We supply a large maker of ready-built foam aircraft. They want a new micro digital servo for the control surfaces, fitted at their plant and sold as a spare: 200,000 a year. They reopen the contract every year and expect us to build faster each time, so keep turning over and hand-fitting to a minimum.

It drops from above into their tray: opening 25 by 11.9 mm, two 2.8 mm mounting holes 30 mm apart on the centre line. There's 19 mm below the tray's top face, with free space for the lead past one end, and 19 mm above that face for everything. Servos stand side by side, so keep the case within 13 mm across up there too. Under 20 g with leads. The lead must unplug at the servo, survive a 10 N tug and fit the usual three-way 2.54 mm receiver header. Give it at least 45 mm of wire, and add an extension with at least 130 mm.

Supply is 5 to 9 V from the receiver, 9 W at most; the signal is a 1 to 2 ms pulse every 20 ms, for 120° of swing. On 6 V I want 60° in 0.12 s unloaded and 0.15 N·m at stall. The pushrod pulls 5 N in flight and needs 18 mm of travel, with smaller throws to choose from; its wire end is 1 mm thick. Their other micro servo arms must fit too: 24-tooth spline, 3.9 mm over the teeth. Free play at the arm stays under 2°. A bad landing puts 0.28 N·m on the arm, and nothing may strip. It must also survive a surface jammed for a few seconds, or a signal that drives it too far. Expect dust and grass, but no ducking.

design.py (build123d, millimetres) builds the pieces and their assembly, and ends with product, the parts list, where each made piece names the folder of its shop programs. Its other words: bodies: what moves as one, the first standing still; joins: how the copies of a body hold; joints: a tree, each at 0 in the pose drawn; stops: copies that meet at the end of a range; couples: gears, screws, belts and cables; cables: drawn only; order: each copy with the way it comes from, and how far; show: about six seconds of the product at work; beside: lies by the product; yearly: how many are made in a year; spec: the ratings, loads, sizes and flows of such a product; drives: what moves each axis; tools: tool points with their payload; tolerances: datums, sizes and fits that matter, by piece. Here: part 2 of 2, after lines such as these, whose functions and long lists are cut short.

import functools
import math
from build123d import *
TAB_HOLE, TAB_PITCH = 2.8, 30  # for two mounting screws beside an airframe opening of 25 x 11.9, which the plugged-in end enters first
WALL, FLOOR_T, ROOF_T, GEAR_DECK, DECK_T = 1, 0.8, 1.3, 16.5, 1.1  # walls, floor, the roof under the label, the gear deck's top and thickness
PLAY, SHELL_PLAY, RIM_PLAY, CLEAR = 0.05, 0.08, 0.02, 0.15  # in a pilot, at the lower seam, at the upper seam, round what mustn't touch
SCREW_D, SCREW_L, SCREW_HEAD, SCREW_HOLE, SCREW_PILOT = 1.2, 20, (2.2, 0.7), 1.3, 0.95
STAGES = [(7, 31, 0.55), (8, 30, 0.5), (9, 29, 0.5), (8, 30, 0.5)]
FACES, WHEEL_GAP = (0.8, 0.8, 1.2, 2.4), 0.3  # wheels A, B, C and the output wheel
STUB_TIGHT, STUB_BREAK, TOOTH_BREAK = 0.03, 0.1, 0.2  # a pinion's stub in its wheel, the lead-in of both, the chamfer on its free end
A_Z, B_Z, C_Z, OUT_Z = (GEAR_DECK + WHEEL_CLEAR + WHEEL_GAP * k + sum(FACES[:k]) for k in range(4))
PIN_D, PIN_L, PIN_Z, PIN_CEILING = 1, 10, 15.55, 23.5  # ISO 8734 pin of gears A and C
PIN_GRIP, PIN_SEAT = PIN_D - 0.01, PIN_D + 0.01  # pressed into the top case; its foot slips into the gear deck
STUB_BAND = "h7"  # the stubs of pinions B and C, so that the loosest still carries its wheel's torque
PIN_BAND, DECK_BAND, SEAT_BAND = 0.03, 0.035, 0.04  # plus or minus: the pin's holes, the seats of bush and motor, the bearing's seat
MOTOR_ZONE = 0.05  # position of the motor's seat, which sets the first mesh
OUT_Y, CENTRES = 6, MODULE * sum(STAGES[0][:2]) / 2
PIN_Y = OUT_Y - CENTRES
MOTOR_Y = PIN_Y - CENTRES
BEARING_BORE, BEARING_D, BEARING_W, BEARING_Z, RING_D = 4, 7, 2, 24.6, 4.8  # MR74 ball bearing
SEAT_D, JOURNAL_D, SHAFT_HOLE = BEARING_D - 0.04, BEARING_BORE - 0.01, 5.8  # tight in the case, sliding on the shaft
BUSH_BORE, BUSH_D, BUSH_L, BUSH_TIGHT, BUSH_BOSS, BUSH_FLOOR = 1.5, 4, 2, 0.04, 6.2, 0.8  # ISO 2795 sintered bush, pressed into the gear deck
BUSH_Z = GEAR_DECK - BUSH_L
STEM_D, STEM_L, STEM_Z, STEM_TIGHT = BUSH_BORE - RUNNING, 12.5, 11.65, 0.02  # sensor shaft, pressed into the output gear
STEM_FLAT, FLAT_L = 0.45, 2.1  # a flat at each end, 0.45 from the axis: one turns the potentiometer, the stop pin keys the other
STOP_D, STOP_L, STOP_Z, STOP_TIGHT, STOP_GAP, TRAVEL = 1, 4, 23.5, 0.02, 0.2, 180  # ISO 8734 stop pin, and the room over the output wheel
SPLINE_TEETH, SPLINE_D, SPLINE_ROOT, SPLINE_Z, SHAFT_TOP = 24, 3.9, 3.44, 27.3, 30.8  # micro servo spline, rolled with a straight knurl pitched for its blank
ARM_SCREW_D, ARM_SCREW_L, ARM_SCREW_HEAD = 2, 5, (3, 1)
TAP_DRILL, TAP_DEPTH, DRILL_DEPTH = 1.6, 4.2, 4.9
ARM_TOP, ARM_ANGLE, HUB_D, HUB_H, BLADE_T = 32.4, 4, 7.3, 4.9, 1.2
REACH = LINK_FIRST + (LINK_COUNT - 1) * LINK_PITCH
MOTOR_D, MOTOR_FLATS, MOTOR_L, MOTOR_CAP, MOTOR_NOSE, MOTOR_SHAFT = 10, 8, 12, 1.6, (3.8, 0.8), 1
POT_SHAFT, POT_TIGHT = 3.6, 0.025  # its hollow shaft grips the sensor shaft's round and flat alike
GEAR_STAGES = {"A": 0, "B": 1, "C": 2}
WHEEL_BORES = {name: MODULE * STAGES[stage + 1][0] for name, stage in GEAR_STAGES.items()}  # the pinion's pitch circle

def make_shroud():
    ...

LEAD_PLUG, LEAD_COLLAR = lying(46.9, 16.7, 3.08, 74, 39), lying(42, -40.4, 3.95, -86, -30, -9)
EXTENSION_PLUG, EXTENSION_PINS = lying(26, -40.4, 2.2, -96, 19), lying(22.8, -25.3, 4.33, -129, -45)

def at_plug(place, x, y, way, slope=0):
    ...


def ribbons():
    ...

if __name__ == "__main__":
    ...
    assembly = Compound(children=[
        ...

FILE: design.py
        EXTENSION_PINS * make_shroud(),  # Shroud-1
    ])


def copies(name, last, first=1):
    return [f"{name}-{k}" for k in range(first, last + 1)]


def hinge(name, y, **more):
    return {"name": name, "type": "hinge", "on": "case", "moves": name, "at": [0, y, C_Z], "axis": [0, 0, 1], **more}


def mesh(stage, follows, drive, between):
    small, large, _ = STAGES[stage]
    return {"follows": follows, "drive": drive, "ratio": -large / small, "between": between}


def seat_limits(y, z, d, band, **more):
    return {"at": [0, y, z], "d": d, "size": [-band, band], **more}


def stub_limits(name):
    return {"features": [{"at": [0, 0, FACES[GEAR_STAGES[name]] / 2], "d": WHEEL_BORES[name] + STUB_TIGHT, "size": STUB_BAND}]}


CASE = {"material": "PA6-GF30", "finish": "black plastic"}
BRASS = {"material": "brass C360", "finish": "brass"}
STEEL = {"material": "alloy steel 42CrMo4", "finish": "steel"}  # cut as sold, at about 30 HRC
MOTOR = "brushed DC motor 10 x 8 x 12, shaft 1, 6 V, 20700 rpm, stall 1.5 mN m at 0.9 A, 9 V at most, with fitted 7-tooth module 0.3 pinion"
POT = f"servo potentiometer 9 mm, 5k linear, 210 deg, hollow shaft with D bore {STEM_D - POT_TIGHT:g} x {STEM_D / 2 + STEM_FLAT - POT_TIGHT:g}"
BEARING = "ball bearing MR74, 4 x 7 x 2"
SOCKET = "JST ZH socket S3B-ZR, 3 pins, 1.5 mm pitch"
PLUG = "JR servo plug, 3 ways, 2.54 mm pitch, 3 A, with crimp contacts"
MINI = "JST ZH plug ZHR-3, 1.5 mm pitch, with crimp contacts"
PINS = "JR servo pin housing with shroud, 3 ways, 2.54 mm pitch, 3 A, with crimp pins"
LEADS = [*copies("Motor tag", 2), *copies("Potentiometer leg", 3), *copies("Socket pin", 3)]
LEFT_STOP, RIGHT_STOP = TRAVEL / 2 - ARM_ANGLE, -TRAVEL / 2 - ARM_ANGLE
ABOVE, BELOW = [0, 0, 1], [0, 0, -1]

product = {
    "name": "Micro digital servo, metal gears, with removable lead and extension",
    "yearly": 200000,
    "pieces": {
        "Top case": {"folder": "top_case", **CASE},
        "Middle case": {"folder": "middle_case", **CASE},
        "Bottom cover": {"folder": "bottom_cover", **CASE},
        "Label": {"folder": "label", "material": "PET", "finish": "#2b2926 plastic"},
        "Arm": {"folder": "arm", "material": "PA6", "finish": "white plastic"},
        "Collar": {"folder": "collar", "material": "TPE", "finish": "black rubber"},
        "Wheel A": {"folder": "wheel_a", **BRASS},
        "Wheel B": {"folder": "wheel_b", **BRASS},
        "Wheel C": {"folder": "wheel_c", **BRASS},
        "Pinion A": {"folder": "pinion_a", **STEEL},
        "Pinion B": {"folder": "pinion_b", **STEEL},
        "Pinion C": {"folder": "pinion_c", **STEEL},
        "Sensor shaft": {"folder": "sensor_shaft", "material": "stainless steel 420", "finish": "steel"},
        "Output gear": {"folder": "output_gear", **STEEL,
                        "threads": [{"male": False, "d": ARM_SCREW_D, "pitch": 0.4, "from": [0, 0, SHAFT_TOP - OUT_Z], "to": [0, 0, SHAFT_TOP - OUT_Z - TAP_DEPTH]}]},
        "Board": {"folder": "board", "material": "FR4", "finish": "green plastic"},
        "Gear pin": {"bought": "hardened dowel pin ISO 8734, 1 x 10", "material": "bearing steel 100Cr6", "finish": "steel", "grams": 0.06},
        "Stop pin": {"bought": "hardened dowel pin ISO 8734, 1 x 4", "material": "bearing steel 100Cr6", "finish": "steel", "grams": 0.024},
        "Case screw": {"bought": "thread-forming screw for plastics 1.2 x 20, cross recess, zinc plated", "material": "steel", "finish": "zinc steel", "grams": 0.19,
                       "threads": [{"male": True, "d": SCREW_D, "pitch": -0.4, "from": [0, 0, 6 - SCREW_L], "to": [0, 0, -SCREW_L]}]},
        "Arm screw": {"bought": "small pan head screw M2 x 5, cross recess, zinc plated, with locking patch", "material": "steel", "finish": "zinc steel", "grams": 0.17,
                      "threads": [{"male": True, "d": ARM_SCREW_D, "pitch": 0.4, "from": [0, 0, 0], "to": [0, 0, -ARM_SCREW_L]}]},
        "Bearing inner ring": {"bought": BEARING, "material": "bearing steel 100Cr6", "finish": "steel", "grams": 0.08},
        "Bearing outer ring": {"bought": BEARING, "material": "bearing steel 100Cr6", "finish": "steel", "grams": 0.17},
        "Bush": {"bought": "sintered bronze bush 1.5 x 4 x 2, oil filled", "material": "sintered bronze", "finish": "bronze", "grams": 0.14},
        "Motor can": {"bought": MOTOR, "material": "steel, nickel plated", "finish": "nickel", "grams": 4.0},
        "Motor cap": {"bought": MOTOR, "material": "PA6-GF30", "finish": "dark grey plastic", "grams": 0.25},
        "Motor shaft": {"bought": MOTOR, "material": "stainless steel 420", "finish": "steel", "grams": 0.085},
        "Motor pinion": {"bought": MOTOR, "material": "brass C360", "finish": "brass", "grams": 0.03},
        "Motor tag": {"bought": MOTOR, "material": "brass C260", "finish": "brass", "grams": 0.003},
        "Potentiometer": {"bought": POT, "material": "PBT-GF30", "finish": "green plastic", "grams": 0.35},
        "Potentiometer shaft": {"bought": POT, "material": "acetal (POM)", "finish": "white plastic", "grams": 0.03},
        "Potentiometer leg": {"bought": POT, "material": "brass C260", "finish": "tin", "grams": 0.03},
        "Socket": {"bought": SOCKET, "material": "PA6", "finish": "white plastic", "grams": 0.11},
        "Socket pin": {"bought": SOCKET, "material": "brass C260", "finish": "tin", "grams": 0.013},
        "Receiver plug": {"bought": PLUG, "material": "PBT-GF30", "finish": "black plastic", "grams": 0.2},
        "Plug contact": {"bought": PLUG, "material": "phosphor bronze", "finish": "gold", "grams": 0.06},
        "Miniature plug": {"bought": MINI, "material": "PA6", "finish": "white plastic", "grams": 0.04},
        "Miniature contact": {"bought": MINI, "material": "phosphor bronze", "finish": "tin", "grams": 0.015},
        "Pin housing": {"bought": PINS, "material": "PBT-GF30", "finish": "black plastic", "grams": 0.22},
        "Shroud": {"bought": PINS, "material": "PBT-GF30", "finish": "black plastic", "grams": 0.42},
        "Pin contact": {"bought": PINS, "material": "brass C260", "finish": "gold", "grams": 0.08},
    },
    "bodies": {
        "case": ["Middle case-1"],
        "output": ["Output gear-1", "Sensor shaft-1", "Stop pin-1", "Bearing inner ring-1", "Potentiometer shaft-1", "Arm-1", "Arm screw-1"],
        "gear C": ["Pinion C-1", "Wheel C-1"],
        "gear B": ["Pinion B-1", "Wheel B-1"],
        "gear A": ["Pinion A-1", "Wheel A-1"],
        "rotor": ["Motor shaft-1", "Motor pinion-1"],
    },
    "joins": [
        ["Motor pinion-1", "Motor shaft-1", "press"],
        *[[f"Pinion {name}-1", f"Wheel {name}-1", "press"] for name in GEAR_STAGES],
        ["Sensor shaft-1", "Output gear-1", "press"],
        ["Stop pin-1", "Output gear-1", "press"],
        ["Potentiometer shaft-1", "Sensor shaft-1", "press"],
        ["Bush-1", "Middle case-1", "press"],
        ["Gear pin-1", "Top case-1", "press"],
        ["Board-1", "Middle case-1", "press"],
        ["Bearing outer ring-1", "Top case-1", "press"],
        ["Motor can-1", "Middle case-1", "glue"],
        ["Potentiometer-1", "Middle case-1", "glue"],
        ["Label-1", "Top case-1", "glue"],
        ["Collar-1", "Miniature plug-1", "overmould"],
        *[[lead, "Board-1", "solder"] for lead in LEADS],
    ],
    "tolerances": {
        "Top case": {"features": [seat_limits(OUT_Y, BEARING_Z + BEARING_W / 2, SEAT_D, SEAT_BAND),
                                  seat_limits(PIN_Y, PIN_CEILING + PIN_D, PIN_GRIP, PIN_BAND)]},
        "Middle case": {"features": [seat_limits(OUT_Y, BUSH_Z + BUSH_L / 2, BUSH_D - BUSH_TIGHT, DECK_BAND),
                                     seat_limits(PIN_Y, GEAR_DECK - DECK_T / 2, PIN_SEAT, PIN_BAND),
                                     seat_limits(MOTOR_Y, GEAR_DECK - DECK_T / 2, MOTOR_NOSE[0] + PLAY, DECK_BAND, position=MOTOR_ZONE)]},
        **{f"Pinion {name}": stub_limits(name) for name in "BC"},
    },
    "joints": [hinge("output", OUT_Y, range=[RIGHT_STOP, LEFT_STOP]), hinge("gear C", PIN_Y), hinge("gear B", OUT_Y), hinge("gear A", PIN_Y), hinge("rotor", MOTOR_Y)],
    "stops": [{"joint": "output", "at": end, "between": ["Stop pin-1", "Top case-1"]} for end in (RIGHT_STOP, LEFT_STOP)],
    "couples": [
        mesh(3, "gear C", "output", ["Pinion C-1", "Output gear-1"]),
        mesh(2, "gear B", "gear C", ["Pinion B-1", "Wheel C-1"]),
        mesh(1, "gear A", "gear B", ["Pinion A-1", "Wheel B-1"]),
        mesh(0, "rotor", "gear A", ["Motor pinion-1", "Wheel A-1"]),
    ],
    # At the controller's limit of 0.93 A: 1.55 mN m x 200.7 x 0.6 = 0.187 N m, a third of it running; stalled on 6 V, 0.85 A and 0.17 N m.
    # Unloaded on 6 V: 20700 rpm / 200.7 = 60 deg in 0.10 s.
    "drives": [{"joint": "output", "by": ["Motor can-1", "Motor shaft-1"], "rated": 0.062, "peak": 0.186, "speed": 600}],
    "tools": [{"on": "Arm-1", "at": list(Vector(0, OUT_Y, ARM_TOP) + Vector(REACH, 0).rotate(Axis.Z, ARM_ANGLE)), "payload_kg": 0.5}],
    # Rails: 5 to 9 V, 0.94 A at most, from the receiver through the lead (red plus, brown ground) to socket J1, whose contacts bear 1 A;
    #   3.3 V, 10 mA, from regulator U2 for controller U1 and the potentiometer.
    # Motor M1: H-bridge of MOSFETs Q1 to Q4 (30 V, 5 A or more), by its two tags soldered through the board.
    #   Comparator U3 ends each pulse once shunt R6 carries 0.93 A. U1 cuts the mean to a third of that after a stall of 2 s;
    #   after 5 s it switches the motor off until the signal leads away from the jam, and retries only in short bursts.
    # Potentiometer RV1: the controller's ADC, by its three legs. Command pulse: orange core, J1, R1, the controller's pin-change input.
    # There is no holding brake or stop button: without supply only the gearing's drag holds the output.
    "cables": ribbons(),
    # The top case lies upside down in a nest, so that each gear drops onto a standing shaft and all goes in from one side.
    "order": [
        {"put": ["Top case-1"]},
        {"put": ["Bearing inner ring-1", "Bearing outer ring-1"], "from": BELOW, "travel": 12},
        {"put": ["Gear pin-1"], "from": BELOW, "travel": 12},
        {"group": "output", "steps": [
            {"put": ["Output gear-1"]},
            {"put": ["Sensor shaft-1"], "from": BELOW, "travel": 6},  # its flat faces the stop pin's hole
            {"put": ["Stop pin-1"], "from": list(Vector(0, 1).rotate(Axis.Z, ARM_ANGLE)), "travel": 6}]},
        {"put": ["@output"], "from": BELOW, "travel": 16},
        *[step for name in "CBA" for step in (  # the gears are greased with silicone grease, which isn't drawn
            {"group": f"gear {name}", "steps": [{"put": [f"Wheel {name}-1"]}, {"put": [f"Pinion {name}-1"], "from": ABOVE, "travel": 4}]},
            {"put": [f"@gear {name}"], "from": BELOW, "travel": 14})],
        {"group": "middle", "steps": [
            {"put": ["Middle case-1"]},
            {"put": ["Bush-1"], "from": ABOVE, "travel": 5}]},
        {"put": ["@middle"], "from": BELOW, "travel": 10},
        {"put": ["Motor can-1", "Motor cap-1", "Motor shaft-1", "Motor pinion-1", *copies("Motor tag", 2)], "from": BELOW, "travel": 20},
        {"put": ["Potentiometer-1", "Potentiometer shaft-1", *copies("Potentiometer leg", 3)], "from": BELOW, "travel": 15},  # it centres on the sensor shaft before it is glued
        {"group": "board", "steps": [
            {"put": ["Board-1"]},
            {"put": ["Socket-1", *copies("Socket pin", 3)], "from": ABOVE, "travel": 5}]},
        {"put": ["@board"], "from": BELOW, "travel": 10},  # pressed onto its pegs; the five leads are soldered where they then stand
        {"put": ["Bottom cover-1"], "from": BELOW, "travel": 10},
        {"put": copies("Case screw", 4), "from": BELOW, "travel": 24},
        {"put": ["Label-1"], "from": ABOVE, "travel": 10},
        {"put": ["Arm-1"], "from": ABOVE, "travel": 8},
        {"put": ["Arm screw-1"], "from": ABOVE, "travel": 8},
        {"group": "lead end", "steps": [
            {"put": ["Miniature plug-1", *copies("Miniature contact", 3)]},
            {"put": ["Collar-1"], "from": at_plug(LEAD_COLLAR, 0, 0, -1)[2], "travel": 5}]},  # it is moulded in place
        {"put": ["@lead end"], "from": ABOVE, "travel": 15},
        {"put": ["Receiver plug-1", *copies("Plug contact", 3)], "from": ABOVE, "travel": 15},
        {"put": ["Receiver plug-2", *copies("Plug contact", 6, 4)], "from": ABOVE, "travel": 15},
        {"put": ["Pin housing-1", "Shroud-1", *copies("Pin contact", 3)], "from": ABOVE, "travel": 15},
    ],
    "beside": ["Receiver plug-1", "Receiver plug-2", "Collar-1", "Miniature plug-1", "Pin housing-1", "Shroud-1"],
    "show": [
        {"move": {"output": 60 - ARM_ANGLE}, "seconds": 1},
        {"move": {"output": -60 - ARM_ANGLE}, "seconds": 1.4},
        {"move": {"output": -ARM_ANGLE}, "seconds": 0.7},
        {"move": {"output": LEFT_STOP - 5}, "seconds": 0.9},
        {"move": {"output": RIGHT_STOP + 5}, "seconds": 1.3},
        {"move": {"output": 0}, "seconds": 0.8},
    ],
    "spec": {"grams": 17, "volts": 9, "watts": 9, "mates": [["Top case-1", f"holes {TAB_PITCH}"]],
             "loads": [{"joint": "output", "newton_metres": 0.28}]},  # half as much again as the limited stall, for a knock on the arm
}
